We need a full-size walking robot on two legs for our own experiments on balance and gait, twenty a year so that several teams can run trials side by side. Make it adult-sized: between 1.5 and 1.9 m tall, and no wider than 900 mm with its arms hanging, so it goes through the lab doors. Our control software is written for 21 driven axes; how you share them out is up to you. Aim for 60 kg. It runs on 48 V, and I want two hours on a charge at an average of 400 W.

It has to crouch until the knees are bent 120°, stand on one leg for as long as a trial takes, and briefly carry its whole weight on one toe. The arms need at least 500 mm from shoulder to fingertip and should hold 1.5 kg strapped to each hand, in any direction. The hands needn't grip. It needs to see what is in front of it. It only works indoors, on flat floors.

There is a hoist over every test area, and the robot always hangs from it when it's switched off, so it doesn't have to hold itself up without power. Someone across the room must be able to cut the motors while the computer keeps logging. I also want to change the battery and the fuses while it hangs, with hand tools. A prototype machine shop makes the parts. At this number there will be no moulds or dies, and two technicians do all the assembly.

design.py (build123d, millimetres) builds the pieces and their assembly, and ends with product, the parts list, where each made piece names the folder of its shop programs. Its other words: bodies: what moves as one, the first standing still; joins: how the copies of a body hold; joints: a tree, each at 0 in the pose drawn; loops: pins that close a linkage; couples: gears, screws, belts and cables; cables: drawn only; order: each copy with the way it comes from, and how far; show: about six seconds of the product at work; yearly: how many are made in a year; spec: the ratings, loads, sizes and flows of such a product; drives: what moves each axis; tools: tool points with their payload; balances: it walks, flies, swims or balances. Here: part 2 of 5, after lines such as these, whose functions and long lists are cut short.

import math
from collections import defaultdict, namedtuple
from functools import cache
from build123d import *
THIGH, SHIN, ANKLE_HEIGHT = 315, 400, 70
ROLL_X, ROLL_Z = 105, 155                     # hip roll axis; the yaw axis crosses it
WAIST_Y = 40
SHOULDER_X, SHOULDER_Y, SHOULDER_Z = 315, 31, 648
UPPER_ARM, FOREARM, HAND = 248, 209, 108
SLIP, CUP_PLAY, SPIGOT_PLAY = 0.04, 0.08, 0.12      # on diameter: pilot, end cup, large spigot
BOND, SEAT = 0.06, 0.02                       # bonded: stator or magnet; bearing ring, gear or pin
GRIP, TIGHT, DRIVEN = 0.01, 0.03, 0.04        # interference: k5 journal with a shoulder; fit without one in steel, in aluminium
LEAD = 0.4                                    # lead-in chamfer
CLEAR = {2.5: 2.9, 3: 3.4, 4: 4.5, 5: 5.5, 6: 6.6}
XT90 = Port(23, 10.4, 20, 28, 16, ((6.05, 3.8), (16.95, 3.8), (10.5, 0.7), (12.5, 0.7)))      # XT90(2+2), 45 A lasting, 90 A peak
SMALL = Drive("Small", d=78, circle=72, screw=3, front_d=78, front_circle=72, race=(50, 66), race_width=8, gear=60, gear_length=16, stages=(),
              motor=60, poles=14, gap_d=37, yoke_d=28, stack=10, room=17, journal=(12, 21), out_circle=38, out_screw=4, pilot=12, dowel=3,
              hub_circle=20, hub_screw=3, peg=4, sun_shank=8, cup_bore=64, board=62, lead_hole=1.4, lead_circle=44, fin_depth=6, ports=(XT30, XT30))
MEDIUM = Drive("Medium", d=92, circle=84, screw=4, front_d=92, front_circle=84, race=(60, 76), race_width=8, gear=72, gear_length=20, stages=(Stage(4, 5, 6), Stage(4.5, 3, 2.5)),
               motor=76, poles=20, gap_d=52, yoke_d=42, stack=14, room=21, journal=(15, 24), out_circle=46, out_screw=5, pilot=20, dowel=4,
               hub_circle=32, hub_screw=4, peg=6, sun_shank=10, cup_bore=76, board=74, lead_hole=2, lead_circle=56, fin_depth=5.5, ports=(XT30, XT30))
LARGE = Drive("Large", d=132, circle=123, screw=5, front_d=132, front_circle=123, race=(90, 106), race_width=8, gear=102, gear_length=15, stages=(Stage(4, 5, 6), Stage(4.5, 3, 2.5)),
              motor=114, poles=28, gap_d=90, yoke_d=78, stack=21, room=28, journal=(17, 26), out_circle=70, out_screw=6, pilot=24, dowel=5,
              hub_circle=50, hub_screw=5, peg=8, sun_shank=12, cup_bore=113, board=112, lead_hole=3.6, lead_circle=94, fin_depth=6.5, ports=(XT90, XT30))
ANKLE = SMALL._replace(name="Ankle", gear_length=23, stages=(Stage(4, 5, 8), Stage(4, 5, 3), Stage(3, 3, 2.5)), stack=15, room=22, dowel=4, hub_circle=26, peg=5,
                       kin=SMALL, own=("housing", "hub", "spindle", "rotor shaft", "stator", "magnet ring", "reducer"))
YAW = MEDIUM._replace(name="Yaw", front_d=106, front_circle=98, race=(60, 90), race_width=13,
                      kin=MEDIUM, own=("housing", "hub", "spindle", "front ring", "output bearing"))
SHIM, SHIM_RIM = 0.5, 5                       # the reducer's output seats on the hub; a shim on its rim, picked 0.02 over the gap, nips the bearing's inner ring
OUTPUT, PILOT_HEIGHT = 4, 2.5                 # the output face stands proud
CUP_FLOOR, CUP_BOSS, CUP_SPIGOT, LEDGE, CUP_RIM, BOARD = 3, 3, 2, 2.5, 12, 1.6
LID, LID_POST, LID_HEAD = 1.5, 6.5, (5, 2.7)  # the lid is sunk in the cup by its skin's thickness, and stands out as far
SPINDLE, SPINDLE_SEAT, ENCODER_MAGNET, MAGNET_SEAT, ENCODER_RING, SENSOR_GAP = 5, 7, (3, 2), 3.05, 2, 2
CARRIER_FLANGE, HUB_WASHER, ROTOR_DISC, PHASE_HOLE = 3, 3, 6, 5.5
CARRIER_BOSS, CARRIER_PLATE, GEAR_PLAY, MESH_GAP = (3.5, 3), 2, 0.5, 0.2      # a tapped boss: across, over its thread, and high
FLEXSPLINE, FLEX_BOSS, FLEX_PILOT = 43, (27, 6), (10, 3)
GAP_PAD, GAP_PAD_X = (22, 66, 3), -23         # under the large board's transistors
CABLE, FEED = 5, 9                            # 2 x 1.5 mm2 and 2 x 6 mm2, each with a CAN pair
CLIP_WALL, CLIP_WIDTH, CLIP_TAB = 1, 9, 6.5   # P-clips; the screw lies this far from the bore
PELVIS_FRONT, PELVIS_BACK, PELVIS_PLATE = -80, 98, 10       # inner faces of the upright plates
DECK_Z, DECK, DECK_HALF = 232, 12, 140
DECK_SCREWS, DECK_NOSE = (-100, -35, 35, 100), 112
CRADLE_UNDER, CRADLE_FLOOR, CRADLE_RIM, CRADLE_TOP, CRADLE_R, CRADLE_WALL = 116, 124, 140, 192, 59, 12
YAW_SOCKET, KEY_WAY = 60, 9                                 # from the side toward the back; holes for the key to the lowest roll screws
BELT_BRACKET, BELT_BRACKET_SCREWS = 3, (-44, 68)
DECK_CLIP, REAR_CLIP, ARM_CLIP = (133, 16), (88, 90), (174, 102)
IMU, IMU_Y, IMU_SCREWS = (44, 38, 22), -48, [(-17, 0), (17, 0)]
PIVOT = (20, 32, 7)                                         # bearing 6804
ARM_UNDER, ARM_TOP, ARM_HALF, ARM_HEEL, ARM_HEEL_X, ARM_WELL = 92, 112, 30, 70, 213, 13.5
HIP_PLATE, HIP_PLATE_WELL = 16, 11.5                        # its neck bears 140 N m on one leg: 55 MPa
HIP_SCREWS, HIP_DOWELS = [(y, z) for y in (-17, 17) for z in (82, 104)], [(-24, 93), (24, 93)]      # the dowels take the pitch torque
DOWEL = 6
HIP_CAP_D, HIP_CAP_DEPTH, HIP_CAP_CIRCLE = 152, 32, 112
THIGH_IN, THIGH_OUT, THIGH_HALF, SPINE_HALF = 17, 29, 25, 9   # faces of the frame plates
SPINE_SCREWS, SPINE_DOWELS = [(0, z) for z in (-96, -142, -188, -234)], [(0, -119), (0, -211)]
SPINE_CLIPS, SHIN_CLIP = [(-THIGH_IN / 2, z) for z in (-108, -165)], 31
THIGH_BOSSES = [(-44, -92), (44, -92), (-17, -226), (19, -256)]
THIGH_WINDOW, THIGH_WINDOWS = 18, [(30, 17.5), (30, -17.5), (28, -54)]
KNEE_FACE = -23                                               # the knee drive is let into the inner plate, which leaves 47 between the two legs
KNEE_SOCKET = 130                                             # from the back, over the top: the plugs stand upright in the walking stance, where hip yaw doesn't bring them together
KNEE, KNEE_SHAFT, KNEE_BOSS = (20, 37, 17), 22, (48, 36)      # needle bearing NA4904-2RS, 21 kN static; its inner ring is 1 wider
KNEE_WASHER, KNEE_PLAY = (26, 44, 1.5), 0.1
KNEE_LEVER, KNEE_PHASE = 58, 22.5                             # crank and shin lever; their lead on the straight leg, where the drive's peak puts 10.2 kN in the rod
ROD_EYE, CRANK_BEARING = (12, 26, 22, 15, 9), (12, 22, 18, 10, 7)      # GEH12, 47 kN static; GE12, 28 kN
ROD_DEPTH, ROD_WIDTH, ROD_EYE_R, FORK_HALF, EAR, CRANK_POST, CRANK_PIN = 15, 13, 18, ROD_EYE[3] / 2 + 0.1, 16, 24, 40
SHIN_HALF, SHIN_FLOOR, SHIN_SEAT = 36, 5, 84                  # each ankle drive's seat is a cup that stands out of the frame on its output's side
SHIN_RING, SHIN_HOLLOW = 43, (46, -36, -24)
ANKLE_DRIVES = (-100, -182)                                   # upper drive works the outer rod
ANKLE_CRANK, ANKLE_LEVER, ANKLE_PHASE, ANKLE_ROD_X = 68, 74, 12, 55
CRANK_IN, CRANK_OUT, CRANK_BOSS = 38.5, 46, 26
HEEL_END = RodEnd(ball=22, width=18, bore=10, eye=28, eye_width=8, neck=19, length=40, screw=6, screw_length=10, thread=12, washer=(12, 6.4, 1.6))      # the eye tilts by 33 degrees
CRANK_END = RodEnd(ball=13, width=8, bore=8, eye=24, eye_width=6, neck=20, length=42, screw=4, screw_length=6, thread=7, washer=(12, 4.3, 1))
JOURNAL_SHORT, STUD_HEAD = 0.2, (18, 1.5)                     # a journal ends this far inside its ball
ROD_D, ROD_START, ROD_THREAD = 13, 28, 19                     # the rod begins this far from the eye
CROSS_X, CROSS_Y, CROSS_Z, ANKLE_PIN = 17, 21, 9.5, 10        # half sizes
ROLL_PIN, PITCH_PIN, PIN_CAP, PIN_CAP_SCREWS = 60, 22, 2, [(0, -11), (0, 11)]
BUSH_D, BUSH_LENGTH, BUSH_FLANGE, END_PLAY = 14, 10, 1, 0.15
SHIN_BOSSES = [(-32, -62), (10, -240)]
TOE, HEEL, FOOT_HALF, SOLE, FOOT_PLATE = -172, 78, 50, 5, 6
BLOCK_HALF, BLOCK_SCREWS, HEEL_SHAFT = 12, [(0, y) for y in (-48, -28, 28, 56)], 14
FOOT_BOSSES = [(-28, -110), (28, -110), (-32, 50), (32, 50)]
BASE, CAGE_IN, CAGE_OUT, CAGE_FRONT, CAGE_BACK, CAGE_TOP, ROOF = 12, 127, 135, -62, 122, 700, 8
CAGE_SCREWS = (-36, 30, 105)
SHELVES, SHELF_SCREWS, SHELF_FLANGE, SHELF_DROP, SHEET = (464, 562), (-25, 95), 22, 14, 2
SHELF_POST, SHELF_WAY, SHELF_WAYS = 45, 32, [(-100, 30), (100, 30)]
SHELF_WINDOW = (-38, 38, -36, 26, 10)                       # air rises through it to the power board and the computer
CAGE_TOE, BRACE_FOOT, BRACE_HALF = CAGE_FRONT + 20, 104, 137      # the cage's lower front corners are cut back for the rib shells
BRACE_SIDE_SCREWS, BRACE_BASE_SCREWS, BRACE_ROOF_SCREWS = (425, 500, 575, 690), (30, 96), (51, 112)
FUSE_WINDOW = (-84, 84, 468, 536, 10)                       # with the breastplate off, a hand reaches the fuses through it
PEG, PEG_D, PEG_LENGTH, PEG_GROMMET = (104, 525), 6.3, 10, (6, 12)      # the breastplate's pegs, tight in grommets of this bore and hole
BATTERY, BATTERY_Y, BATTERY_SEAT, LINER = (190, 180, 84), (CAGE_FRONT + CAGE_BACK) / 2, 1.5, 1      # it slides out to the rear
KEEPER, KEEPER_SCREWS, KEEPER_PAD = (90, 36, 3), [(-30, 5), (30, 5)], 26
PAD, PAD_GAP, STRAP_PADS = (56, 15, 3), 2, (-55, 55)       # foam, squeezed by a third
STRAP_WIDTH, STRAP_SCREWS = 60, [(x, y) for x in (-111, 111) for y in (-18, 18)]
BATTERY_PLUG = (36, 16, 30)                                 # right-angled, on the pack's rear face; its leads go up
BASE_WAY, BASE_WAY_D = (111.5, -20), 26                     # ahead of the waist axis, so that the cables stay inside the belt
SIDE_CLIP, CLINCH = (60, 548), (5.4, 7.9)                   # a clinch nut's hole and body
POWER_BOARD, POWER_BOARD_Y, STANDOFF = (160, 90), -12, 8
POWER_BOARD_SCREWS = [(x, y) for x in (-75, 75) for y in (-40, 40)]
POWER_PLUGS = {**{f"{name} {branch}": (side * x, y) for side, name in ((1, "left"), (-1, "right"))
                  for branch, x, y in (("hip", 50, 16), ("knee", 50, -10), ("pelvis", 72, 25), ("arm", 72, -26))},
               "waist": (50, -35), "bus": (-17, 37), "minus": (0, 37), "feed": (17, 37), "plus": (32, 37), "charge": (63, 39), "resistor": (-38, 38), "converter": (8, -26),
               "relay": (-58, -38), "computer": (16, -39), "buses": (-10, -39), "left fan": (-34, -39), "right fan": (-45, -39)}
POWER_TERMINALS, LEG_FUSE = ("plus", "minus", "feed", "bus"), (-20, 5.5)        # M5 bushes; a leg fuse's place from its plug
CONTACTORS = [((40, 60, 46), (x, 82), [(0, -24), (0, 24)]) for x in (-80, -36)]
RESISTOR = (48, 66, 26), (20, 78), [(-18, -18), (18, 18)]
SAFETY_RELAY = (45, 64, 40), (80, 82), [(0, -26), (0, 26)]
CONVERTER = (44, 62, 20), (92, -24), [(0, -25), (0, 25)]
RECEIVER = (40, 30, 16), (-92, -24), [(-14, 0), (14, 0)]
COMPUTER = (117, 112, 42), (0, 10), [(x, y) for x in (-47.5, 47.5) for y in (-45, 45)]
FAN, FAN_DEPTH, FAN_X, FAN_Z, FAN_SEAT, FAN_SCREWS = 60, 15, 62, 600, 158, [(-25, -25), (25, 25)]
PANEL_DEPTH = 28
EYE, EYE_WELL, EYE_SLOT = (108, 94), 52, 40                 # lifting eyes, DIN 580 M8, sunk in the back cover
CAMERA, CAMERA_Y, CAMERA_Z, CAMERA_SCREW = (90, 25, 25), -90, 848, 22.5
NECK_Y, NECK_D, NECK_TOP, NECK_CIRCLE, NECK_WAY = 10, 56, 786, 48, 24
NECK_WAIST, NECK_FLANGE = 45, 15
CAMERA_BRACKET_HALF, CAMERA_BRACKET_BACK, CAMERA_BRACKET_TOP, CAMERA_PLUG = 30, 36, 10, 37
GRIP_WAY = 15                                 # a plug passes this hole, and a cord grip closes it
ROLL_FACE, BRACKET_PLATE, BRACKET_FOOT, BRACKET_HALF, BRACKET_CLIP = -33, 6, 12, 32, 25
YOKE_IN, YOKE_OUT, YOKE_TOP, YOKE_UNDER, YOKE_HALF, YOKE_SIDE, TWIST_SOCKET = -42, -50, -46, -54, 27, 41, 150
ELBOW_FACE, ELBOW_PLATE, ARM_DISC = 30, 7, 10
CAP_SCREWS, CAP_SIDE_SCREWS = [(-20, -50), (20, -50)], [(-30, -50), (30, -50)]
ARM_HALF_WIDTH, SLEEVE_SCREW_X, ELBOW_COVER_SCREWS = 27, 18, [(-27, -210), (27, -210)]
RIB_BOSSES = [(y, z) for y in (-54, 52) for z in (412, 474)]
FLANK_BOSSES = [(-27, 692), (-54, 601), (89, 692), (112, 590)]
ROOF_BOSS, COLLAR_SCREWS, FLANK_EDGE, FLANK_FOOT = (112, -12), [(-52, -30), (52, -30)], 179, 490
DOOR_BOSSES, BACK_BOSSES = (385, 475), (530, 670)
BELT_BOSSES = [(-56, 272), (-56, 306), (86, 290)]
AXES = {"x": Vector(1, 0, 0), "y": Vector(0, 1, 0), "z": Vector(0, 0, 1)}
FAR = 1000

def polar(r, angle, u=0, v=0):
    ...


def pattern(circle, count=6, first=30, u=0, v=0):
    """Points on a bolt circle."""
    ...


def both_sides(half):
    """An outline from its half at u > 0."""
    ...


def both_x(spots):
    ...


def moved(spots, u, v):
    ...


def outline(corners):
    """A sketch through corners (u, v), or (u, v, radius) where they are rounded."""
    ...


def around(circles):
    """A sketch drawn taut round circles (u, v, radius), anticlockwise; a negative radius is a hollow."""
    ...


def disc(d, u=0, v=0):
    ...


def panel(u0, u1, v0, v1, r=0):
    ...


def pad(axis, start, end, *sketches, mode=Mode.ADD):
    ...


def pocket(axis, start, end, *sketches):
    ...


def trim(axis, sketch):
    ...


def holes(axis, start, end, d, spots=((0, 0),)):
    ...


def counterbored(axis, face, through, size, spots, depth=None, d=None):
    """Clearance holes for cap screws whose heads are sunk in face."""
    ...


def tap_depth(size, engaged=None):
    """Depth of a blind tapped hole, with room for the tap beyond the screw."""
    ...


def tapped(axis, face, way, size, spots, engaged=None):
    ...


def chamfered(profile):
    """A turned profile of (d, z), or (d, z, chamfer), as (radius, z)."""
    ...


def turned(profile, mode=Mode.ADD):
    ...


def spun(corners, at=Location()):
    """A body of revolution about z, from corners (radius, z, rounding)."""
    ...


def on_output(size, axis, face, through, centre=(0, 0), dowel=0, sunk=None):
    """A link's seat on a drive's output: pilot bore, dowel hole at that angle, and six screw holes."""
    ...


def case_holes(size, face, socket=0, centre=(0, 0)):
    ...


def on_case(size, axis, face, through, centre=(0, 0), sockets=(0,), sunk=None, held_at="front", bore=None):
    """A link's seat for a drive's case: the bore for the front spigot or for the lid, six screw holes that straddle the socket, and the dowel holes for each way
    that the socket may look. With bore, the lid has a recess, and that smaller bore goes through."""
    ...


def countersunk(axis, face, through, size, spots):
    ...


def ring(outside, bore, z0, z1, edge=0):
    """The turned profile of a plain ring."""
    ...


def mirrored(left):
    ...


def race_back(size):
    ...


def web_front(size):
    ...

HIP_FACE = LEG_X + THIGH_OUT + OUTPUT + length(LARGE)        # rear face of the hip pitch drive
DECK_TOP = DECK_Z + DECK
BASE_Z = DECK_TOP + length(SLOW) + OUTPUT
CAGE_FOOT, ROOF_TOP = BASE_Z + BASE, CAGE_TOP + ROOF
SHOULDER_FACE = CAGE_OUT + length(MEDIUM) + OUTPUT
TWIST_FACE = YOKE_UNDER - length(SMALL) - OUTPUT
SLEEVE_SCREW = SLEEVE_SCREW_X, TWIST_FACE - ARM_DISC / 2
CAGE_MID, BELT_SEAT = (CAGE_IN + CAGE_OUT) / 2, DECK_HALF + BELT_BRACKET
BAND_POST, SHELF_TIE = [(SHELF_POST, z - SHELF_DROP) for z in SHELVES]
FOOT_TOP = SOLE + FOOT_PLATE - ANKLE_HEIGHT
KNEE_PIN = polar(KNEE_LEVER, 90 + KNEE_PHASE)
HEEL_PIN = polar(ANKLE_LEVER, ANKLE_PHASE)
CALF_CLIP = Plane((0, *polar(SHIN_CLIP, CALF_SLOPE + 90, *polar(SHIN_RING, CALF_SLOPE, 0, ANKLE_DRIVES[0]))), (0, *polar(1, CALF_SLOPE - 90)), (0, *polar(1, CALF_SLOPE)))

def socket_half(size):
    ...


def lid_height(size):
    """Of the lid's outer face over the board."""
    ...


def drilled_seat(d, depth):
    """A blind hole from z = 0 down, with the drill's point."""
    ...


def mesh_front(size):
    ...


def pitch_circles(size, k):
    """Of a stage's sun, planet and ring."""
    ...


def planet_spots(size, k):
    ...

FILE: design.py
@cache
def make_carrier(size):
    """The output carrier with its planets. Its threads end in the flange, ahead of the gears."""
    face, plane, planet, screws = race_back(size), mesh_front(size), pitch_circles(size, 0)[1], pattern(size.hub_circle, 3, 60)
    behind, boss = face - CARRIER_FLANGE, face + CARRIER_BOSS[1]
    with BuildPart() as carrier:
        pad("z", face - SHIM, behind, disc(size.race[0] + SHIM_RIM))
        pad("z", face, face - SHIM, disc(size.race[0] - SPIGOT_PLAY))
        pad("z", face, boss, *[disc(size.hub_screw + CARRIER_BOSS[0], *spot) for spot in screws])
        pad("z", face, face + 5, *[disc(size.peg, *spot) for spot in pattern(size.hub_circle, 3, 0)])
        holes("z", boss, behind, size.hub_screw, screws)
        holes("z", face, behind, SPINDLE + 2)
        pad("z", behind, plane, *[disc(planet / 2, *spot) for spot in planet_spots(size, 0)])
        pad("z", plane, plane - size.stages[0].face, *[disc(planet - 2 * MESH_GAP, *spot) for spot in planet_spots(size, 0)])
    return carrier.part


@cache
def make_flexspline():
    front, back, (boss, deep), bore = race_back(SMALL) - HUB_WASHER, web_front(SMALL) + 0.5, FLEX_BOSS, FLEX_PILOT[0]
    with BuildPart() as cup:
        turned([(bore, front), (FLEXSPLINE, front, 0.3), (FLEXSPLINE, back), (FLEXSPLINE - 1.1, back), (FLEXSPLINE - 1.1, front - 0.6), (boss, front - 0.6), (boss, front - deep), (bore, front - deep)])
        pad("z", front, race_back(SMALL) + 5, *[disc(SMALL.peg, *spot) for spot in pattern(SMALL.hub_circle, 3, 0)])
        holes("z", front, front - deep, 3, pattern(SMALL.hub_circle, 3, 60))
    return cup.part


@cache
def make_socket(port):
    """A keyed socket for power and CAN, with its plug in. The board's edge is x = 0, and the plug's grip stands clear outside the case."""
    with BuildPart() as socket:
        pad("x", -port.inset, port.reach, outline([(0, 0), (port.width, 0), (port.width, port.height), (0, port.height, 2)]))
    return socket.part


@cache
def make_gap_pad():
    """Drawn relaxed: it is squeezed between the board and the floor of the cup."""
    wide, long, thick = GAP_PAD
    with BuildPart() as gap:
        pad("z", 0, thick, panel(-wide / 2, wide / 2, -long / 2, long / 2, 4))
    return gap.part


@cache
def make_pin(d, length, edge=None):
    with BuildPart() as pin:
        ends = [(d, z, edge) if edge else (d, z) for z in (0, length)]
        turned([(0, 0), *ends, (0, length)])
    return pin.part


@cache
def make_pull_dowel():
    """Its thread looks along +z."""
    with BuildPart() as pin:
        add(make_pin(ANKLE_PIN, PITCH_PIN, 1))
        holes("z", PITCH_PIN, PITCH_PIN - 12, 6)
    return pin.part


def clip_centre(bore):
    return bore / 2 + CLIP_TAB, bore / 2 + CLIP_WALL


@cache
def make_clip(bore):
    """A P-clip on z = 0, with its screw at the origin and the cable along x."""
    centre, half = clip_centre(bore), CLIP_WIDTH / 2
    with BuildPart() as clip:
        pad("x", -half, half, disc(bore + 2 * CLIP_WALL, *centre), panel(-half, centre[0], 0, 2 * CLIP_WALL))
        holes("x", -half, half, bore, [centre])
        holes("z", 0, 2 * CLIP_WALL, CLEAR[3])
    return clip.part


@cache
def make_cord_grip(d, wall, ways=((0, 0, CABLE),)):
    """A slit grommet that closes round its cables as it is pushed into a hole through which their plugs pass."""
    with BuildPart() as grip:
        turned([(0, -2), (d + 2.4, -2, 1), (d + 2.4, 0), (d + 0.4, 0), (d + 0.4, wall), (d + 2.4, wall), (d + 2.4, wall + 2, 1), (0, wall + 2)])
        pocket("z", -2, wall + 2, *[disc(bore, x, y) for x, y, bore in ways])
    return grip.part


# head diameter, head height, key
CAP_HEADS = {2.5: (4.5, 2.5, 2), 3: (5.5, 3, 2.5), 4: (7, 4, 3), 5: (8.5, 5, 4), 6: (10, 6, 5)}
BUTTON_HEADS = {3: (5.7, 1.65, 2), 4: (7.6, 2.2, 2.5), 5: (9.5, 2.75, 3), 6: (10.5, 3.3, 4), 8: (14, 4.4, 5)}
SUNK_HEADS = {4: (8.96, 2.48, 2.5), 5: (11.2, 3.1, 3)}


@cache
def make_screw(kind, d, length):
    head, high, key = {"ISO4762": CAP_HEADS, "ISO7380": BUTTON_HEADS, "ISO10642": SUNK_HEADS, "TAPPING": {2.9: (5.5, 2.4, 2), 4.8: (9.5, 3.7, 3)}}[kind][d]
    top = 0 if kind == "ISO10642" else high
    crown = {"ISO4762": [(d, 0), (head, 0), (head, high, 0.1 * d)], "ISO10642": [(d, -high), (head, 0)]}.get(kind, [(d, 0), (head, 0), (head, 0.25 * high), (0.55 * head, high)])
    with BuildPart() as screw:
        turned([(0, -length), (d, -length, 0.12 * d), *crown, (0, top)])
        pocket("z", top, top - 0.55 * high, outline(pattern(key / math.cos(math.pi / 6))))
    return screw.part


@cache
def make_lock_nut():
    with BuildPart() as nut:
        pad("z", 0, 4, outline(pattern(15, 6, 0)))
        holes("z", 0, 4, 8)
    return nut.part


# ================================================================ Pelvis and hips
DECK_HOLES = [(x, DECK_Z + DECK / 2) for x in DECK_SCREWS]
ROLL_AXES = [(-ROLL_X, ROLL_Z), (ROLL_X, ROLL_Z)]


def pelvis_outline(r, half, arch):
    """Two lobes round the roll axes, hung from the deck."""
    top = DECK_TOP - 6
    return around([(ROLL_X, ROLL_Z, r), (half - 8, top, 8), (8 - half, top, 8), (-ROLL_X, ROLL_Z, r), (0, arch - 60, -60)])


@cache
def make_pelvis_back():
    face = PELVIS_BACK + PELVIS_PLATE
    with BuildPart() as plate:
        pad("y", PELVIS_BACK, face, pelvis_outline(52, DECK_HALF, 140))
        for centre in ROLL_AXES:
            on_case(MEDIUM, "y", face, PELVIS_BACK, centre, sockets=(90,))
        pocket("y", PELVIS_BACK, face, panel(-46, 46, 156, 226, 12), *[around([(s * 62, 216, 9), (s * 122, 219, 6.5)]) for s in (1, -1)])
        counterbored("y", face, PELVIS_BACK, 5, DECK_HOLES)
    return plate.part


@cache
def make_pelvis_front():
    face = PELVIS_FRONT - PELVIS_PLATE
    with BuildPart() as plate:
        pad("y", face, PELVIS_FRONT, pelvis_outline(25, DECK_NOSE, 150))
        holes("y", PELVIS_FRONT, PELVIS_FRONT - PIVOT[2] - 0.5, PIVOT[1] + SEAT, ROLL_AXES)
        holes("y", PELVIS_FRONT, face, PIVOT[1] - 4, ROLL_AXES)
        pocket("y", face, PELVIS_FRONT, *[outline([(s * x, z, 10) for x, z in ((6, 164), (68, 158), (104, 192), (99, 226), (6, 226))]) for s in (1, -1)])
        counterbored("y", face, PELVIS_FRONT, 5, DECK_HOLES)
    return plate.part


@cache
def make_deck():
    with BuildPart() as deck:
        pad("z", DECK_Z, DECK_TOP, outline(both_sides([(DECK_NOSE, PELVIS_FRONT), (DECK_HALF, PELVIS_FRONT + 22), (DECK_HALF, PELVIS_BACK)])))
        on_case(MEDIUM, "z", DECK_TOP, DECK_Z, (0, WAIST_Y), held_at="back")
        pocket("z", DECK_Z, DECK_TOP, *[outline([(s * x, y, 10) for x, y in ((26, -63), (110, -63), (126, -50), (126, 82), (52, 82), (52, 8), (26, -18))]) for s in (1, -1)])
        holes("z", DECK_Z, DECK_TOP, CLEAR[3], moved(IMU_SCREWS, 0, IMU_Y))
        tapped("z", DECK_TOP, -1, 3, both_x([DECK_CLIP, REAR_CLIP]), 4)
        tapped("y", PELVIS_FRONT, 1, 5, DECK_HOLES, 11.5)
        tapped("y", PELVIS_BACK, -1, 5, DECK_HOLES, 11.5)
        for side in (1, -1):
            tapped("x", side * DECK_HALF, -side, 4, [(y, DECK_Z + DECK / 2) for y in BELT_BRACKET_SCREWS])
    return deck.part


@cache
def make_belt_bracket():
    front, back = BELT_BOSSES[0][0], BELT_BOSSES[2][0]
    with BuildPart() as bracket:
        pad("x", 0, BELT_BRACKET, outline([(front - 8, DECK_Z, 3), (back + 8, DECK_Z, 3), (back + 8, 298, 4), (back - 8, 298, 4), (back - 22, DECK_TOP + 4, 8),
                                           (front + 22, DECK_TOP + 4, 8), (front + 8, 314, 4), (front - 8, 314, 4)]))
        holes("x", 0, BELT_BRACKET, CLEAR[4], [(y, DECK_Z + DECK / 2) for y in BELT_BRACKET_SCREWS])
        holes("x", 0, BELT_BRACKET, 3, BELT_BOSSES)
    return bracket.part


CRADLE_BACK, CRADLE_FRONT = PELVIS_BACK - 3, PELVIS_FRONT + 2
ROLL_OUTPUT = PELVIS_BACK + PELVIS_PLATE - OUTPUT


@cache
def make_cradle():
    """Swings between roll drive and front pivot, and carries the yaw drive in its tub."""
    back, front, roll, tub = CRADLE_BACK - CRADLE_WALL, CRADLE_FRONT + CRADLE_WALL, (0, ROLL_Z), YAW.front_d / 2 + 1
    with BuildPart() as cradle:
        pad("z", CRADLE_UNDER, CRADLE_RIM, around([(0, 0, CRADLE_R), (32, back, 0), (32, CRADLE_BACK, 0), (-32, CRADLE_BACK, 0), (-32, back, 0), (0, 0, CRADLE_R),
                                                   (-18, CRADLE_FRONT, 0), (18, CRADLE_FRONT, 0)]))
        pad("y", back, CRADLE_BACK, outline(both_sides([(32, CRADLE_RIM), (32, ROLL_Z + 14, 20), (8, CRADLE_TOP, 6)])))
        pad("y", CRADLE_FRONT, front, around([(*roll, 18), (-18, CRADLE_RIM, 0), (18, CRADLE_RIM, 0)]))
        pocket("z", CRADLE_FLOOR, CRADLE_RIM, around([(0, 0, tub), (17, back - 9, 9), (-17, back - 9, 9), (0, 0, tub), (-9, front + 9, 9), (9, front + 9, 9)]))
        pad("y", CRADLE_BACK, ROLL_OUTPUT, disc(58, *roll))
        pad("y", CRADLE_FRONT, PELVIS_FRONT, disc(PIVOT[0] + 3.5, *roll))
        pad("y", PELVIS_FRONT, PELVIS_FRONT - PIVOT[2] + 0.2, disc(PIVOT[0] - SEAT, *roll))
        holes("y", PELVIS_FRONT - PIVOT[2], front, 8, [roll])
        on_output(MEDIUM, "y", ROLL_OUTPUT, back, roll, dowel=90)
        holes("y", CRADLE_FRONT, front + 9, KEY_WAY, [polar(MEDIUM.out_circle / 2, angle, *roll) for angle in (240, 300)])
        on_case(YAW, "z", CRADLE_FLOOR, CRADLE_UNDER, sockets=(YAW_SOCKET, 180 - YAW_SOCKET))
        tapped("z", CRADLE_TOP, -1, 3, [(0, back + CRADLE_WALL / 2)], 4)
    return cradle.part


@cache
def make_yaw_arm():
    """Reaches from the yaw output over the thigh to the hip plate."""
    end, top = HIP_FACE - ROLL_X, CRADLE_FLOOR - OUTPUT
    with BuildPart() as arm:
        pad("z", ARM_UNDER, ARM_TOP, around([(0, 0, 34), (60, -ARM_HALF, 0), (end, -ARM_HALF, 0), (end, ARM_HALF, 0), (60, ARM_HALF, 0)]))
        pad("z", ARM_TOP, top, disc(60))
        pad("z", ARM_HEEL, ARM_UNDER, panel(ARM_HEEL_X - ROLL_X, end, -ARM_HALF, ARM_HALF))
        on_output(MEDIUM, "z", top, ARM_UNDER, sunk=ARM_WELL)
        tapped("x", end, -1, 6, HIP_SCREWS, 12.5)
        add([spun(drilled_seat(DOWEL + SEAT, 9), Pos(end, *spot) * Rot(0, 90, 0)) for spot in HIP_DOWELS], mode=Mode.SUBTRACT)
        for side in (1, -1):
            tapped("y", side * ARM_HALF, -side, 3, [(ARM_CLIP[0] - ROLL_X, ARM_CLIP[1])], 4)
    return arm.part


PLUG_RELIEF = XT90.height + 2 * LID - lid_height(LARGE)


def hip_outline(grow=0):
    """A disc on the pitch axis with an upright neck."""
    hollow, corner = ARM_HALF + 12, ARM_HALF - 1
    return around([(0, 0, LARGE.d / 2 + 3 + grow), (hollow, 72, grow - 12), (corner, ARM_TOP - 1, 1 + grow), (-corner, ARM_TOP - 1, 1 + grow), (-hollow, 72, grow - 12)])


@cache
def make_hip_plate():
    with BuildPart() as plate:
        pad("x", 0, HIP_PLATE, hip_outline())
        on_case(LARGE, "x", 0, HIP_PLATE, sockets=(0, 180), sunk=HIP_PLATE_WELL, held_at="back", bore=HIP_CAP_CIRCLE - 12)
        pocket("x", 0, PLUG_RELIEF, panel(-FAR, FAR, -socket_half(LARGE) - 2, socket_half(LARGE) + 2))
        counterbored("x", HIP_PLATE, 0, 6, HIP_SCREWS)
        holes("x", 0, HIP_PLATE, DOWEL + SLIP, HIP_DOWELS)
        tapped("x", HIP_PLATE, -1, 3, pattern(HIP_CAP_CIRCLE, 4, 45), 7)
    return plate.part


# ================================================================ Legs
KNEE_SEAT = EAR + KNEE_PLAY + KNEE_WASHER[2]                  # where the knee bearings' outer rings begin
CRANK_SEAT = EAR + CRANK_BEARING[3] / 2                       # middle of the crank's outer bearing
FEED_CLIP = ((KNEE_FACE - THIGH_IN) / 2, LARGE.d / 2 + 2, -8)      # on the inner plate's edge, below a dowel


def thigh_half(side, r):
    """One half of the thigh's I-section frame, with the knee bearing's seat."""
    (_, lug_z), (lug_y, _) = THIGH_BOSSES[:2]
    waist, knee = THIGH_HALF + 60, [(0, -THIGH)]
    pad("x", side * THIGH_IN, side * THIGH_OUT, around([(0, 0, r), (-lug_y, lug_z, 9), (-waist, -200, -60), (0, -THIGH, THIGH_HALF + 1), (waist, -200, -60), (lug_y, lug_z, 9)]))
    pad("x", 0, side * THIGH_IN, around([(*SPINE_SCREWS[0], SPINE_HALF), (*SPINE_SCREWS[-1], SPINE_HALF)]))
    pad("x", side * THIGH_OUT, side * KNEE_BOSS[1], disc(KNEE_BOSS[0], *knee[0]))
    pocket("x", side * THIGH_IN, side * THIGH_OUT, *[around([(s * 21, -88, 11), (s * 18.5, -130, 9)]) for s in (1, -1)])
    pocket("x", side * THIGH_OUT, side * (THIGH_OUT - 5.5), around([(0, -272, 14), (70, -210, -60), (21, -88, 15), (-21, -88, 15), (-70, -210, -60)]))
    holes("x", side * THIGH_IN, side * THIGH_OUT, 22, [(0, -270)])
    holes("x", side * THIGH_IN, side * KNEE_SEAT, KNEE_WASHER[1] + BOND, knee)
    holes("x", side * THIGH_IN, side * (KNEE_SEAT + KNEE[2]), KNEE[1] + SEAT, knee)
    holes("x", side * THIGH_IN, side * KNEE_BOSS[1], KNEE[1] - 5, knee)
    holes("x", side * THIGH_IN, side * THIGH_OUT, 3, both_x(THIGH_BOSSES[1:]))


@cache
def make_outer_thigh():
    with BuildPart() as half:
        thigh_half(1, 48)
        on_output(LARGE, "x", THIGH_OUT, THIGH_IN, dowel=90, sunk=6.5)
        holes("x", THIGH_IN, CRANK_SEAT + CRANK_BEARING[4] / 2, CRANK_BEARING[1] + SEAT)
        holes("x", THIGH_IN, THIGH_OUT, CRANK_BEARING[2] + 1)
        holes("x", THIGH_IN, THIGH_OUT, THIGH_WINDOW, both_x(THIGH_WINDOWS))
        holes("x", THIGH_OUT, 0, CLEAR[5], SPINE_SCREWS)
        holes("x", 0, 9, DOWEL + SLIP, SPINE_DOWELS)
    return half.part


@cache
def make_inner_thigh():
    middle, edge, height = FEED_CLIP
    with BuildPart() as half:
        thigh_half(-1, edge + 1)
        trim("x", panel(-edge, edge, -FAR, FAR))
        pocket("x", -THIGH_OUT, KNEE_FACE, disc(LARGE.d + 1) + panel(-FAR, FAR, -40, FAR))
        on_case(LARGE, "x", KNEE_FACE, -THIGH_IN, sockets=(KNEE_SOCKET, 180 - KNEE_SOCKET))
        countersunk("x", -THIGH_IN, KNEE_FACE, LARGE.screw, both_x(case_holes(LARGE, "front", KNEE_SOCKET)))          # six for each leg
        tapped("x", 0, -1, 5, SPINE_SCREWS, 11.5)
        holes("x", 0, -9, DOWEL + SEAT, SPINE_DOWELS)
        for side in (1, -1):
            tapped("y", side * SPINE_HALF, -side, 3, SPINE_CLIPS, 4)
            tapped("y", side * edge, -side, 3, [(middle, height)], 4)
    return half.part


@cache
def make_knee_crank():
    face = KNEE_FACE + OUTPUT
    with BuildPart() as crank:
        pad("x", face, -EAR, disc(86))
        pad("x", -EAR, -FORK_HALF, around([(0, 0, 43), (0, KNEE_LEVER, ROD_EYE_R - 3)]))
        pad("x", -FORK_HALF, FORK_HALF, disc(CRANK_POST))
        on_output(LARGE, "x", face, -FORK_HALF, dowel=270, sunk=6.5)
        holes("x", face, FORK_HALF, ROD_EYE[0] - DRIVEN, [(0, 0), (0, KNEE_LEVER)])
    return crank.part


@cache
def make_crank_cheek():
    """Ties the free end of the rod's pin to the crank's own, which runs in the outer plate: the crank is borne on both sides of the rod.
    It slips onto both pins, and the crank's bearing keeps it there."""
    with BuildPart() as cheek:
        pad("x", FORK_HALF, EAR - END_PLAY, around([(0, 0, CRANK_POST / 2), (0, KNEE_LEVER, CRANK_POST / 2)]))
        holes("x", FORK_HALF, EAR, ROD_EYE[0] + SLIP, [(0, 0), (0, KNEE_LEVER)])
    return cheek.part


@cache
def make_knee_rod():
    half, blend = ROD_WIDTH / 2, 20
    y, z = ROD_DEPTH / 2 + blend, 28
    with BuildPart() as rod:
        pad("x", -half, half, around([(0, 0, ROD_EYE_R), (-y, -z, -blend), (-y, z - THIGH, -blend), (0, -THIGH, ROD_EYE_R), (y, z - THIGH, -blend), (y, -z, -blend)]))
        holes("x", -half, half, ROD_EYE[1] - DRIVEN, [(0, 0), (0, -THIGH)])
    return rod.part


@cache
def make_ball_ring(bearing, outer, fit=0):
    """One ring of a spherical plain bearing; fit: the inner ring's play on its pin."""
    bore, outside, ball, inner_width, outer_width = bearing
    with BuildPart() as part:
        if outer:
            turned(ring(outside, bore, -outer_width / 2, outer_width / 2, 0.3))
            Sphere(ball / 2 + 0.03, mode=Mode.SUBTRACT)
        else:
            turned(ring(outside, bore + fit, -inner_width / 2, inner_width / 2, 0.3))
            Sphere(ball / 2, mode=Mode.INTERSECT)
    return part.part


def knee_shaft_profile():
    shoulder, journal, middle = KNEE_SEAT - 0.5, KNEE[0] + GRIP, KNEE_SHAFT + DRIVEN
    end = shoulder + KNEE[2] + 1
    half = [(12, end, 0.6), (journal, end, 0.6), (journal, shoulder), (middle, shoulder, 0.3)]
    return [*[(d, -z, *edge) for d, z, *edge in half], *half[::-1]]


@cache
def make_knee_shaft():
    with BuildPart() as shaft:
        turned(knee_shaft_profile())
    return shaft.part


FORK_GAP, POST_GAP = CROSS_X + BUSH_FLANGE + END_PLAY, CROSS_Y + BUSH_FLANGE + END_PLAY


@cache
def make_left_shin():
    upper, lower = [(0, z, SHIN_RING) for z in ANKLE_DRIVES]
    face, ear = SHIN_HALF - SHIN_FLOOR, FORK_GAP + BUSH_LENGTH
    with BuildPart() as shin:
        pad("x", -SHIN_HALF, SHIN_HALF, around([(*KNEE_PIN, ROD_EYE_R - 1), upper, lower, (-78, -275, -60), (0, -SHIN, 15), (78, -275, -60), lower, upper, SHIN_HOLLOW, (0, 0, 21)]))
        for side, z in zip((1, -1), ANKLE_DRIVES):
            pocket("x", side * EAR, side * SHIN_HALF, panel(-60, 60, -300, 90) - disc(SHIN_SEAT, 0, z))
            pocket("x", side * 12, side * SHIN_HALF, panel(-50, 50, -340, -248 if side > 0 else -230))
            pocket("x", side * ear, side * SHIN_HALF, panel(-50, 50, -SHIN - 20, -339))
            holes("x", -side * SHIN_HALF, side * face, ANKLE.d + 1, [(0, z)])
            on_case(ANKLE, "x", side * face, side * SHIN_HALF, (0, z))
            tapped("x", side * ear, -side, 3, moved(PIN_CAP_SCREWS, 0, -SHIN), 4)
        pocket("x", -SHIN_HALF, SHIN_HALF, around([(0, -264, 11), (0, -326, 8.5)]))
        holes("x", -SHIN_HALF, SHIN_HALF, 16, both_x([(31.5, sum(ANKLE_DRIVES) / 2)]))
        pocket("y", -60, 60, panel(-FORK_HALF, FORK_HALF, -32, 100, 6.5), panel(-FORK_GAP, FORK_GAP, -SHIN - 30, 42 - SHIN, 6.5))
        holes("x", -SHIN_HALF, SHIN_HALF, KNEE_SHAFT)
        holes("x", -SHIN_HALF, SHIN_HALF, ROD_EYE[0] - DRIVEN, [KNEE_PIN])
        holes("x", -SHIN_HALF, SHIN_HALF, BUSH_D, [(0, -SHIN)])
        tapped("x", EAR, -1, 3, SHIN_BOSSES)
        tapped("x", -EAR, 1, 3, SHIN_BOSSES[:1])
        extrude(CALF_CLIP * disc(3), amount=-tap_depth(3, 4), mode=Mode.SUBTRACT)
    return shin.part


@cache
def make_right_shin():
    return mirrored(make_left_shin())


@cache
def make_ankle_crank():
    """Built on its drive's face, with the lever along x."""
    under, top = [x - SHIN_HALF + SHIN_FLOOR for x in (CRANK_IN, CRANK_OUT)]
    with BuildPart() as crank:
        pad("z", OUTPUT, under, disc(50), disc(CRANK_BOSS, ANKLE_CRANK))
        pad("z", under, top, around([(0, 0, 25), (ANKLE_CRANK, 0, CRANK_BOSS / 2)]))
        on_output(ANKLE, "z", OUTPUT, top, sunk=4.5)
        holes("z", under, top, 18, [(40, 0)])
        holes("z", OUTPUT, top, HEEL_SHAFT, [(ANKLE_CRANK, 0)])
    return crank.part


def journal_end(rod_end, middle):
    return middle + rod_end.width / 2 - JOURNAL_SHORT

def journal_profile(rod_end, middle, stock=0):
    """From a pressed seat, over its shoulder, to the end of the journal for a rod ball at middle; stock is left on the diameters for grinding."""
    seat, journal = HEEL_SHAFT + DRIVEN + stock, rod_end.bore - SEAT + stock
    shoulder, end = middle - rod_end.width / 2, journal_end(rod_end, middle)
    return [(seat, shoulder, 0.6 + stock / 2), (journal, shoulder, LEAD - stock / 2), (journal, end, LEAD + stock / 2), (0, end)]


def crank_stud_profile(stock=0):
    (head, high), back = STUD_HEAD, SHIN_HALF - SHIN_FLOOR + OUTPUT - CRANK_OUT
    return [(0, back - high), (head, back - high, 0.3), (head, back), (HEEL_SHAFT + DRIVEN + stock, back), *journal_profile(CRANK_END, ANKLE_ROD_X - CRANK_OUT, stock)]


@cache
def make_crank_stud():
    """Pressed into the ankle crank from behind, up to its head; z = 0 is the crank's outer face."""
    end = journal_end(CRANK_END, ANKLE_ROD_X - CRANK_OUT)
    with BuildPart() as stud:
        turned(crank_stud_profile())
        holes("z", end, end - CRANK_END.thread, CRANK_END.screw)
    return stud.part


def rod_length(drive_z):
    return SHIN + drive_z - 2 * ROD_START


def crank_way(drive_z, heel):
    """Where an ankle crank points, for a place of the heel shaft; both in the shin's frame."""
    reach, rod = heel - Vector(0, 0, drive_z), SHIN + drive_z
    opening = math.acos((ANKLE_CRANK ** 2 + reach.length ** 2 - rod ** 2) / (2 * ANKLE_CRANK * reach.length))
    return reach.normalized().rotate(Axis.X, math.degrees(opening))


def rod_profile(drive_z):
    return [(0, 0), (ROD_D, 0, 0.5), (ROD_D, rod_length(drive_z), 0.5), (0, rod_length(drive_z))]


@cache
def make_ankle_rod(drive_z):
    with BuildPart() as rod:
        turned(rod_profile(drive_z))
        holes("z", 0, ROD_THREAD, 8)
        holes("z", rod_length(drive_z), rod_length(drive_z) - ROD_THREAD, 8)
    return rod.part


@cache
def make_rod_eye(size):
    """A male rod end, M8; the bolt lies along x and the shank points down."""
    with BuildPart() as eye:
        pad("x", -size.eye_width / 2, size.eye_width / 2, around([(0, 0, size.eye / 2), (-4.5, -size.neck, 0), (4.5, -size.neck, 0)]))
        pad("z", -size.length, -size.neck, disc(8))
        Sphere(size.ball / 2 + 0.03, rotation=(0, 90, 0), mode=Mode.SUBTRACT)
    return eye.part


@cache
def make_rod_ball(size):
    with BuildPart() as ball:
        Sphere(size.ball / 2, rotation=(0, 90, 0))
        add(spun(chamfered(ring(size.eye, size.bore, -size.width / 2, size.width / 2, 0.5)), Rot(0, 90, 0)), mode=Mode.INTERSECT)
    return ball.part


@cache
def make_ankle_cross():
    arm = CROSS_Z
    with BuildPart() as cross:
        pad("z", -arm, arm, outline(both_sides([(arm, -CROSS_Y, 1), (arm, -arm, 5.5), (CROSS_X, -arm, 1), (CROSS_X, arm, 1), (arm, arm, 5.5), (arm, CROSS_Y, 1)])))
        holes("y", -CROSS_Y, CROSS_Y, ANKLE_PIN - TIGHT)
        holes("x", -CROSS_X, CROSS_X, ANKLE_PIN - TIGHT)
    return cross.part


@cache
def make_pin_cap():
    """Closes the bore of an ankle pitch pin."""
    with BuildPart() as cap:
        pad("z", 0, PIN_CAP, around([(0, 0, BUSH_D / 2 + 1), (*PIN_CAP_SCREWS[0], 4), (0, 0, BUSH_D / 2 + 1), (*PIN_CAP_SCREWS[1], 4)]))
        holes("z", 0, PIN_CAP, CLEAR[3], PIN_CAP_SCREWS)
    return cap.part


@cache
def make_bush():
    with BuildPart() as bush:
        turned([(ANKLE_PIN + 0.05, -BUSH_FLANGE), (BUSH_D + 4, -BUSH_FLANGE), (BUSH_D + 4, 0), (BUSH_D + DRIVEN, 0), (BUSH_D + DRIVEN, BUSH_LENGTH, LEAD), (ANKLE_PIN + 0.05, BUSH_LENGTH)])
    return bush.part


@cache
def make_ankle_block():
    """Two posts for the roll pin, and the horn for the heel shaft."""
    (y, z), out, saddle = HEEL_PIN, POST_GAP + BUSH_LENGTH, FOOT_TOP + 16
    with BuildPart() as block:
        pad("x", -BLOCK_HALF, BLOCK_HALF, outline([
            (-58, FOOT_TOP), (66, FOOT_TOP), (y + 12, z - 10, 20), (y + 12, z + 12, 11), (y - 12, z + 12, 11), (y - 14, -30, 6.5), (out, -30, 6.5), (out, 12, 2), (POST_GAP, 12, 2),
            (POST_GAP, saddle, 8), (-POST_GAP, saddle, 8), (-POST_GAP, 12, 2), (-out, 12, 2), (-out, -26, 10), (-58, saddle + 2, 4)]))
        holes("y", -out, out, BUSH_D)
        holes("x", -BLOCK_HALF, BLOCK_HALF, 12, [(y - 1, z - 24)])
        holes("x", -BLOCK_HALF, BLOCK_HALF, HEEL_SHAFT, [HEEL_PIN])
        tapped("z", FOOT_TOP, 1, 5, BLOCK_SCREWS)
    return block.part


def heel_shaft_profile(stock=0):
    half = journal_profile(HEEL_END, ANKLE_ROD_X, stock)
    return [*[(d, -z, *edge) for d, z, *edge in reversed(half)], *half]


@cache
def make_heel_shaft():
    end = journal_end(HEEL_END, ANKLE_ROD_X)
    with BuildPart() as shaft:
        turned(heel_shaft_profile())
        for side in (1, -1):
            holes("z", side * end, side * (end - HEEL_END.thread), HEEL_END.screw)
    return shaft.part


def foot_outline():
    return outline(both_sides([(FOOT_HALF - 12, TOE, 26), (FOOT_HALF, -120, 60), (FOOT_HALF - 2, 30, 100), (FOOT_HALF - 12, HEEL, 26)]))


@cache
def make_foot_plate():
    with BuildPart() as plate:
        pad("z", 0, FOOT_PLATE, foot_outline())
        countersunk("z", 0, FOOT_PLATE, 5, BLOCK_SCREWS)
        holes("z", 0, FOOT_PLATE, 3, FOOT_BOSSES)
        pocket("z", 0, FOOT_PLATE, panel(-26, 26, -160, -122, 10), *[panel(s * 16, s * 41, -20, 36, 8) for s in (1, -1)])
    return plate.part


@cache
def make_sole():
    with BuildPart() as sole:
        pad("z", 0, SOLE, foot_outline())
    return sole.part


# ================================================================ Torso cage
CAGE_HOLES = both_x([(CAGE_MID, y) for y in CAGE_SCREWS])
NECK_HOLES = pattern(NECK_CIRCLE, 4, 45, 0, NECK_Y)
BRACE_BASE_HOLES = both_x([(x, BASE_Z + 5) for x in BRACE_BASE_SCREWS])
BRACE_ROOF_HOLES = both_x([(x, CAGE_TOP + ROOF / 2) for x in BRACE_ROOF_SCREWS])
BRACE_HOLES = BRACE_BASE_HOLES + both_x([(CAGE_MID, z) for z in BRACE_SIDE_SCREWS]) + BRACE_ROOF_HOLES


@cache
def make_cage_base():
    """A tapered beam runs straight from the waist's hub to each side."""
    half = BATTERY[0] / 2 + 1
    with BuildPart() as base:
        pad("z", BASE_Z, CAGE_FOOT, outline(both_sides([(BRACE_FOOT, CAGE_FRONT), (CAGE_IN - 2, CAGE_TOE, 10), (CAGE_OUT + 3, CAGE_TOE, 3), (CAGE_OUT + 3, CAGE_BACK, 6)])))
        pocket("z", CAGE_FOOT - BATTERY_SEAT, CAGE_FOOT, panel(-half, half, CAGE_FRONT, CAGE_BACK))
        on_output(MEDIUM, "z", BASE_Z, CAGE_FOOT, (0, WAIST_Y), sunk=7)
        pocket("z", BASE_Z, CAGE_FOOT, outline(both_sides([(92, -48, 10), (92, WAIST_Y - 22, 10), (24, WAIST_Y - 35, 10)])),
               outline(both_sides([(24, WAIST_Y + 35, 10), (92, WAIST_Y + 16, 10), (92, 108, 10)])), *[panel(s * 101, s * 123, 58, 106, 10) for s in (1, -1)])
        counterbored("z", BASE_Z, CAGE_FOOT, 4, CAGE_HOLES)
        holes("z", BASE_Z, CAGE_FOOT, 4, moved(STRAP_SCREWS, 0, BATTERY_Y))
        holes("z", BASE_Z, CAGE_FOOT, BASE_WAY_D, both_x([BASE_WAY]))
        tapped("y", CAGE_FRONT, 1, 4, BRACE_BASE_HOLES)
        tapped("y", CAGE_BACK, -1, 4, moved(KEEPER_SCREWS, 0, BASE_Z))
    return base.part


@cache
def make_cage_side():
    half, sill = (CAGE_OUT - CAGE_IN) / 2, CAGE_FOOT + 15
    with BuildPart() as side:
        pad("x", -half, half, outline([(CAGE_TOE, CAGE_FOOT), (CAGE_BACK, CAGE_FOOT), (CAGE_BACK, CAGE_TOP), (CAGE_FRONT, CAGE_TOP), (CAGE_FRONT, 400)]))
        on_case(MEDIUM, "x", half, -half, (SHOULDER_Y, SHOULDER_Z), sockets=(270,), held_at="back")
        pocket("x", -half, half, outline([(-31, sill, 10), (46, sill, 10), (46, 442, 10), (-47, 442, 10), (-47, 402, 10)]), panel(-47, 46, 458, 540, 10),
               panel(58, 110, sill, 442, 10), panel(58, 110, 458, 540, 10), panel(-47, 104, 556, 594, 10), panel(-50, -22, 610, 684, 10), panel(84, 110, 604, 684, 10))
        holes("x", -half, half, 3, RIB_BOSSES + FLANK_BOSSES + [SIDE_CLIP])
        holes("x", -half, half, CLEAR[4], [(y, z - SHELF_DROP) for y in SHELF_SCREWS for z in SHELVES])
        tapped("z", CAGE_FOOT, 1, 4, [(0, y) for y in CAGE_SCREWS])
        tapped("z", CAGE_TOP, -1, 4, [(0, y) for y in CAGE_SCREWS])
        tapped("y", CAGE_BACK, -1, 3, [(0, z) for z in DOOR_BOSSES + BACK_BOSSES])
        tapped("y", CAGE_FRONT, 1, 4, [(0, z) for z in BRACE_SIDE_SCREWS])
    return side.part


@cache
def make_cage_roof():
    with BuildPart() as roof:
        pad("z", CAGE_TOP, ROOF_TOP, panel(-CAGE_OUT - 5, CAGE_OUT + 5, CAGE_FRONT, CAGE_BACK, 6))
        pocket("z", CAGE_TOP, ROOF_TOP, panel(-30, 30, 46, 110, 10), panel(-40, 40, -52, -26, 10),
               *[outline([(s * x, y, 10) for x, y in corners]) for s in (1, -1)
                 for corners in (((38, -2), (122, -2), (122, 68), (88, 68), (88, 110), (38, 110)), ((62, -52), (103, -52), (103, -10), (62, -10)))])
        holes("z", CAGE_TOP, ROOF_TOP, 8, both_x([EYE]))
        holes("z", CAGE_TOP, ROOF_TOP, CLEAR[4], CAGE_HOLES + NECK_HOLES)
        holes("z", CAGE_TOP, ROOF_TOP, GRIP_WAY, [(0, NECK_Y)])
        holes("z", CAGE_TOP, ROOF_TOP, 3, both_x([ROOF_BOSS]) + COLLAR_SCREWS)
        tapped("y", CAGE_FRONT, 1, 4, BRACE_ROOF_HOLES)
    return roof.part


@cache
def make_cage_brace():
    """The shear panel on the cage's front, screwed to base, sides and roof; it lies flat, with the cage's height along y."""
    stile, sill = CAGE_IN - 8, CAGE_FOOT + 6
    with BuildPart() as brace:
        pad("z", 0, SHEET, outline(both_sides([(BRACE_FOOT, BASE_Z - 1, 3), (BRACE_HALF, 400, 10), (BRACE_HALF, ROOF_TOP, 4)])))
        pocket("z", 0, SHEET, panel(*FUSE_WINDOW), outline([(0, 372, 8), (104, 436, 6), (-104, 436, 6)]), outline([(-108, 568, 8), (108, 568, 8), (0, 688, 8)]))
        for corners in (((30, sill), (96, sill), (stile + 2, 414)), ((stile, 586), (stile, 692), (22, 692))):
            pocket("z", 0, SHEET, *[outline([(s * x, z, 6) for x, z in corners]) for s in (1, -1)])
        holes("z", 0, SHEET, CLEAR[4], BRACE_HOLES + both_x([BAND_POST, SHELF_TIE]))
        holes("z", 0, SHEET, PEG_GROMMET[1], both_x([PEG]))
    return brace.part


def bent(corners):
    """The section of a bent strip: corners give its one face, the sheet lies to the left of them, and each bend has one thickness inside."""
    points = [Vector(*c) for c in corners]
    ways = [(b - a).normalized() for a, b in zip(points, points[1:])]
    back = [points[0] + AXES["z"].cross(ways[0]) * SHEET]
    radii = [0, *[2 * SHEET if a.cross(b).Z > 0 else SHEET for a, b in zip(ways, ways[1:])], 0]
    back += [p + AXES["z"].cross(a + b) * SHEET for p, a, b in zip(points[1:], ways, ways[1:])] + [points[-1] + AXES["z"].cross(ways[-1]) * SHEET]
    return outline([(*c, r) for c, r in zip(corners, radii)] + [(p.X, p.Y, 3 * SHEET - r if r else 0) for p, r in zip(back, radii)][::-1])


SHELF_HOLES = moved(POWER_BOARD_SCREWS, 0, POWER_BOARD_Y) + [spot for _, place, spots in (*CONTACTORS, RESISTOR, SAFETY_RELAY, CONVERTER, RECEIVER, COMPUTER)
                                                             for spot in moved(spots, *place)]
SHELF_NOTCH, SHELF_BACK = 12, CAGE_BACK - 6


@cache
def make_shelf():
    """Its top is z = 0; flanges go down at both sides and at the front."""
    with BuildPart() as shelf:
        pad("y", CAGE_FRONT + SHELF_NOTCH, SHELF_BACK, bent([(CAGE_IN, -SHELF_FLANGE), (CAGE_IN, 0), (-CAGE_IN, 0), (-CAGE_IN, -SHELF_FLANGE)]))
        pad("x", SHELF_NOTCH - CAGE_IN, CAGE_IN - SHELF_NOTCH, bent([(CAGE_FRONT + SHELF_NOTCH, 0), (CAGE_FRONT, 0), (CAGE_FRONT, -SHELF_FLANGE)]))
        holes("z", -SHEET, 0, CLEAR[3], SHELF_HOLES)
        holes("z", -SHEET, 0, SHELF_WAY, SHELF_WAYS)
        pocket("z", -SHEET, 0, panel(*SHELF_WINDOW))
        holes("x", -CAGE_IN, CAGE_IN, CLINCH[0], [(y, -SHELF_DROP) for y in SHELF_SCREWS])
        holes("y", CAGE_FRONT, CAGE_FRONT + SHEET, CLINCH[0], both_x([(SHELF_POST, -SHELF_DROP)]))
    return shelf.part


@cache
def make_grommet(bore, hole):
    lip = hole + 4
    with BuildPart() as grommet:
        turned([(bore, 2, 0.8), (lip, 2, 1), (lip, 0), (hole, 0), (hole, -SHEET), (lip, -SHEET), (lip, -SHEET - 2, 1), (bore, -SHEET - 2, 0.8)])
    return grommet.part


@cache
def make_battery_liner():
    """The pack slides on it, clear of the waist screws."""
    half = BATTERY[0] / 2 + 0.5
    with BuildPart() as liner:
        pad("z", 0, LINER, panel(-half, half, CAGE_FRONT + 0.3, CAGE_BACK - 0.3, 4))
    return liner.part


@cache
def make_battery_keeper():
    """Stands on the rear edge of the base, and holds the pack against the brace."""
    wide, high, thick = KEEPER
    with BuildPart() as keeper:
        pad("z", 0, thick, panel(-wide / 2, wide / 2, 0, high, 4))
        holes("z", 0, thick, CLEAR[4], KEEPER_SCREWS)
    return keeper.part


@cache
def make_battery_pad():
    wide, deep, thick = PAD
    with BuildPart() as foam:
        pad("z", 0, thick, panel(-wide / 2, wide / 2, -deep / 2, deep / 2, 3))
    return foam.part


STRAP_HALF, STRAP_HIGH, STRAP_FOOT = BATTERY[0] / 2 + 1, BATTERY[2] + LINER + PAD_GAP - BATTERY_SEAT, 120


@cache
def make_battery_strap():
    with BuildPart() as strap:
        pad("y", -STRAP_WIDTH / 2, STRAP_WIDTH / 2, bent([(-STRAP_FOOT, 0), (-STRAP_HALF, 0), (-STRAP_HALF, STRAP_HIGH), (STRAP_HALF, STRAP_HIGH), (STRAP_HALF, 0), (STRAP_FOOT, 0)]))
        holes("z", 0, SHEET, CLEAR[4], STRAP_SCREWS)
    return strap.part


def neck_profile():
    top = NECK_TOP - ROOF_TOP
    return ring(NECK_D, 40, 0, top, 0.6)


@cache
def make_neck():
    with BuildPart() as neck:
        turned(neck_profile())
        turned(ring(NECK_D + 2, NECK_WAIST, NECK_FLANGE, NECK_TOP - ROOF_TOP - NECK_FLANGE), Mode.SUBTRACT)
        tapped("z", 0, 1, 4, pattern(NECK_CIRCLE, 4, 45), 10)
        tapped("z", NECK_TOP - ROOF_TOP, -1, 4, pattern(NECK_CIRCLE, 4, 45), 10)
    return neck.part


HELMET_HUB = NECK_TOP + 4


@cache
def make_camera_bracket():
    half = CAMERA_BRACKET_HALF
    with BuildPart() as bracket:
        pad("x", -half, half, bent([(CAMERA_Y, CAMERA_Z + CAMERA_BRACKET_TOP), (CAMERA_Y, HELMET_HUB), (CAMERA_BRACKET_BACK, HELMET_HUB)]))
        holes("z", HELMET_HUB, HELMET_HUB + SHEET, CLEAR[4], NECK_HOLES)
        holes("z", HELMET_HUB, HELMET_HUB + SHEET, GRIP_WAY, [(0, NECK_Y)])
        holes("y", CAMERA_Y, CAMERA_Y + SHEET, CLEAR[3], both_x([(CAMERA_SCREW, CAMERA_Z)]))
    return bracket.part


@cache
def make_power_board():
    wide, deep = POWER_BOARD
    with BuildPart() as board:
        pad("z", 0, BOARD, panel(-wide / 2, wide / 2, -deep / 2, deep / 2))
        holes("z", 0, BOARD, 3.2, POWER_BOARD_SCREWS)
        holes("z", 0, BOARD, 5.3, [POWER_PLUGS[name] for name in POWER_TERMINALS])
        pegs = moved([POWER_PLUGS["left hip"], POWER_PLUGS["left knee"]], *LEG_FUSE)
        holes("z", 0, BOARD, 2.4, [(side * x, y) for x, y in pegs for side in SIDES])
    return board.part


def make_unit(size, spots=(), corner=4):
    """A bought box that stands on z = 0, with M3 threads in its underside."""
    wide, deep, high = size
    with BuildPart() as unit:
        pad("z", 0, high, panel(-wide / 2, wide / 2, -deep / 2, deep / 2, corner))
        if spots:
            holes("z", 0, 8, 3, spots)
    return unit.part


@cache
def make_battery():
    """The pack with its plug in."""
    (_, deep, high), (wide, out, tall) = BATTERY, BATTERY_PLUG
    with BuildPart() as pack:
        add(make_unit(BATTERY, corner=8))
        pad("y", deep / 2, deep / 2 + out, panel(-wide / 2, wide / 2, high - 4 - tall, high - 4, 3))
    return pack.part


@cache
def make_clinch_nut():
    shank, body = CLINCH
    with BuildPart() as nut:
        turned([(4, -0.9), (shank, -0.9), (shank, 0), (body, 0), (body, 2), (4, 2)])
    return nut.part


@cache
def make_eye_bolt():
    with BuildPart() as bolt:
        turned([(0, -13), (8, -13, 1), (8, 0), (20, 0), (20, 3), (14, 6), (0, 6)])
        with Locations((0, 0, 18.5)):
            Torus(14, 4, rotation=(90, 0, 0))
    return bolt.part


@cache
def make_standoff():
    with BuildPart() as standoff:
        pad("z", 0, STANDOFF, outline(pattern(6.3)))
        holes("z", 0, STANDOFF, 3)
    return standoff.part


@cache
def make_fan():
    with BuildPart() as fan:
        pad("z", 0, FAN_DEPTH, panel(-FAN / 2, FAN / 2, -FAN / 2, FAN / 2, 4))
        holes("z", 0, FAN_DEPTH, FAN - 3)
        pad("z", 1, FAN_DEPTH - 1, disc(24))
        pad("z", 0, 2, *[panel(-FAN / 2 + 1, FAN / 2 - 1, -1.5, 1.5).rotate(Axis.Z, angle) for angle in (0, 90)])
        pad("z", 4, FAN_DEPTH - 2, *[panel(11, FAN / 2 - 3, -0.6, 0.6).rotate(Axis.Z, 40 * k) for k in range(9)])
        holes("z", 0, FAN_DEPTH, CLEAR[3], pattern(50 * math.sqrt(2), 4, 45))
    return fan.part


@cache
def make_stop_button():
    """Its panel face is z = 0."""
    with BuildPart() as button:
        turned([(0, -36), (22, -36), (22, 0), (29, 0), (29, 6), (20, 6), (20, 12), (40, 12), (40, 22, 4), (0, 22)])
    return button.part


@cache
def make_panel_unit(head):
    """A flush button or a capped socket for a 22 hole. Its panel face is z = 0."""
    with BuildPart() as unit:
        turned([(0, -PANEL_DEPTH), (22, -PANEL_DEPTH), (22, 0), (27, 0), (27, head, 1), (19, head), (19, head - 1), (0, head - 1)])
    return unit.part


# ================================================================ Arms
@cache
def make_shoulder_bracket():
    """From the pitch output to the face of the roll drive."""
    face, plate, half = SHOULDER_FACE - SHOULDER_X, ROLL_FACE - BRACKET_PLATE, BRACKET_HALF
    with BuildPart() as bracket:
        pad("x", face, face + BRACKET_FOOT, outline([(plate, -half), (half, -half, 4), (half, half, 4), (plate, half)]))
        pad("y", plate, ROLL_FACE, around([(0, 0, 41), (face + BRACKET_FOOT, half, 0), (face + BRACKET_FOOT, -half, 0)]))
        pad("y", ROLL_FACE, ROLL_FACE + 6, panel(face + BRACKET_FOOT, -50, -half, half))
        on_output(MEDIUM, "x", face, face + BRACKET_FOOT)
        on_case(SMALL, "y", ROLL_FACE, plate, sockets=(180,))
        tapped("y", half, -1, 3, [(face + BRACKET_FOOT / 2, z) for z in (-BRACKET_CLIP, BRACKET_CLIP)], 4)
    return bracket.part


@cache
def make_shoulder_yoke():
    """From the roll output to the back of the twist drive."""
    half = YOKE_HALF
    with BuildPart() as yoke:
        pad("y", YOKE_OUT, YOKE_IN, around([(0, 0, half), (-half, YOKE_UNDER, 0), (half, YOKE_UNDER, 0)]))
        pad("y", YOKE_IN, ROLL_FACE - OUTPUT, disc(50))
        pad("z", YOKE_UNDER, YOKE_TOP, outline(both_sides([(YOKE_SIDE, YOKE_IN), (YOKE_SIDE, 40, 4)])))
        on_output(SMALL, "y", ROLL_FACE - OUTPUT, YOKE_OUT, dowel=90, sunk=4.5)
        on_case(SMALL, "z", YOKE_UNDER, YOKE_TOP, sockets=(TWIST_SOCKET, 180 - TWIST_SOCKET), held_at="back", bore=54)
        tapped("y", YOKE_OUT, 1, 3, CAP_SCREWS)
        for side in (1, -1):
            tapped("x", side * YOKE_SIDE, -side, 3, CAP_SIDE_SCREWS)
    return yoke.part


@cache
def make_upper_arm():
    """From the twist output to the face of the elbow drive."""
    under, out, half = TWIST_FACE - ARM_DISC, ELBOW_FACE + ELBOW_PLATE, ARM_HALF_WIDTH
    with BuildPart() as arm:
        pad("z", under, TWIST_FACE, around([(0, 0, half), (out, -half, 0), (out, half, 0)]))
        pad("x", ELBOW_FACE, out, around([(0, -UPPER_ARM, 40), (half, under, 0), (-half, under, 0)]))
        on_output(SMALL, "z", TWIST_FACE, under)
        on_case(SMALL, "x", ELBOW_FACE, out, (0, -UPPER_ARM), sockets=(90,))
        holes("x", ELBOW_FACE, out, 22, [(0, -170)])
        holes("x", ELBOW_FACE, out, 3, ELBOW_COVER_SCREWS)
        for side in (1, -1):
            tapped("y", side * half, -side, 3, [SLEEVE_SCREW], 5)
    return arm.part
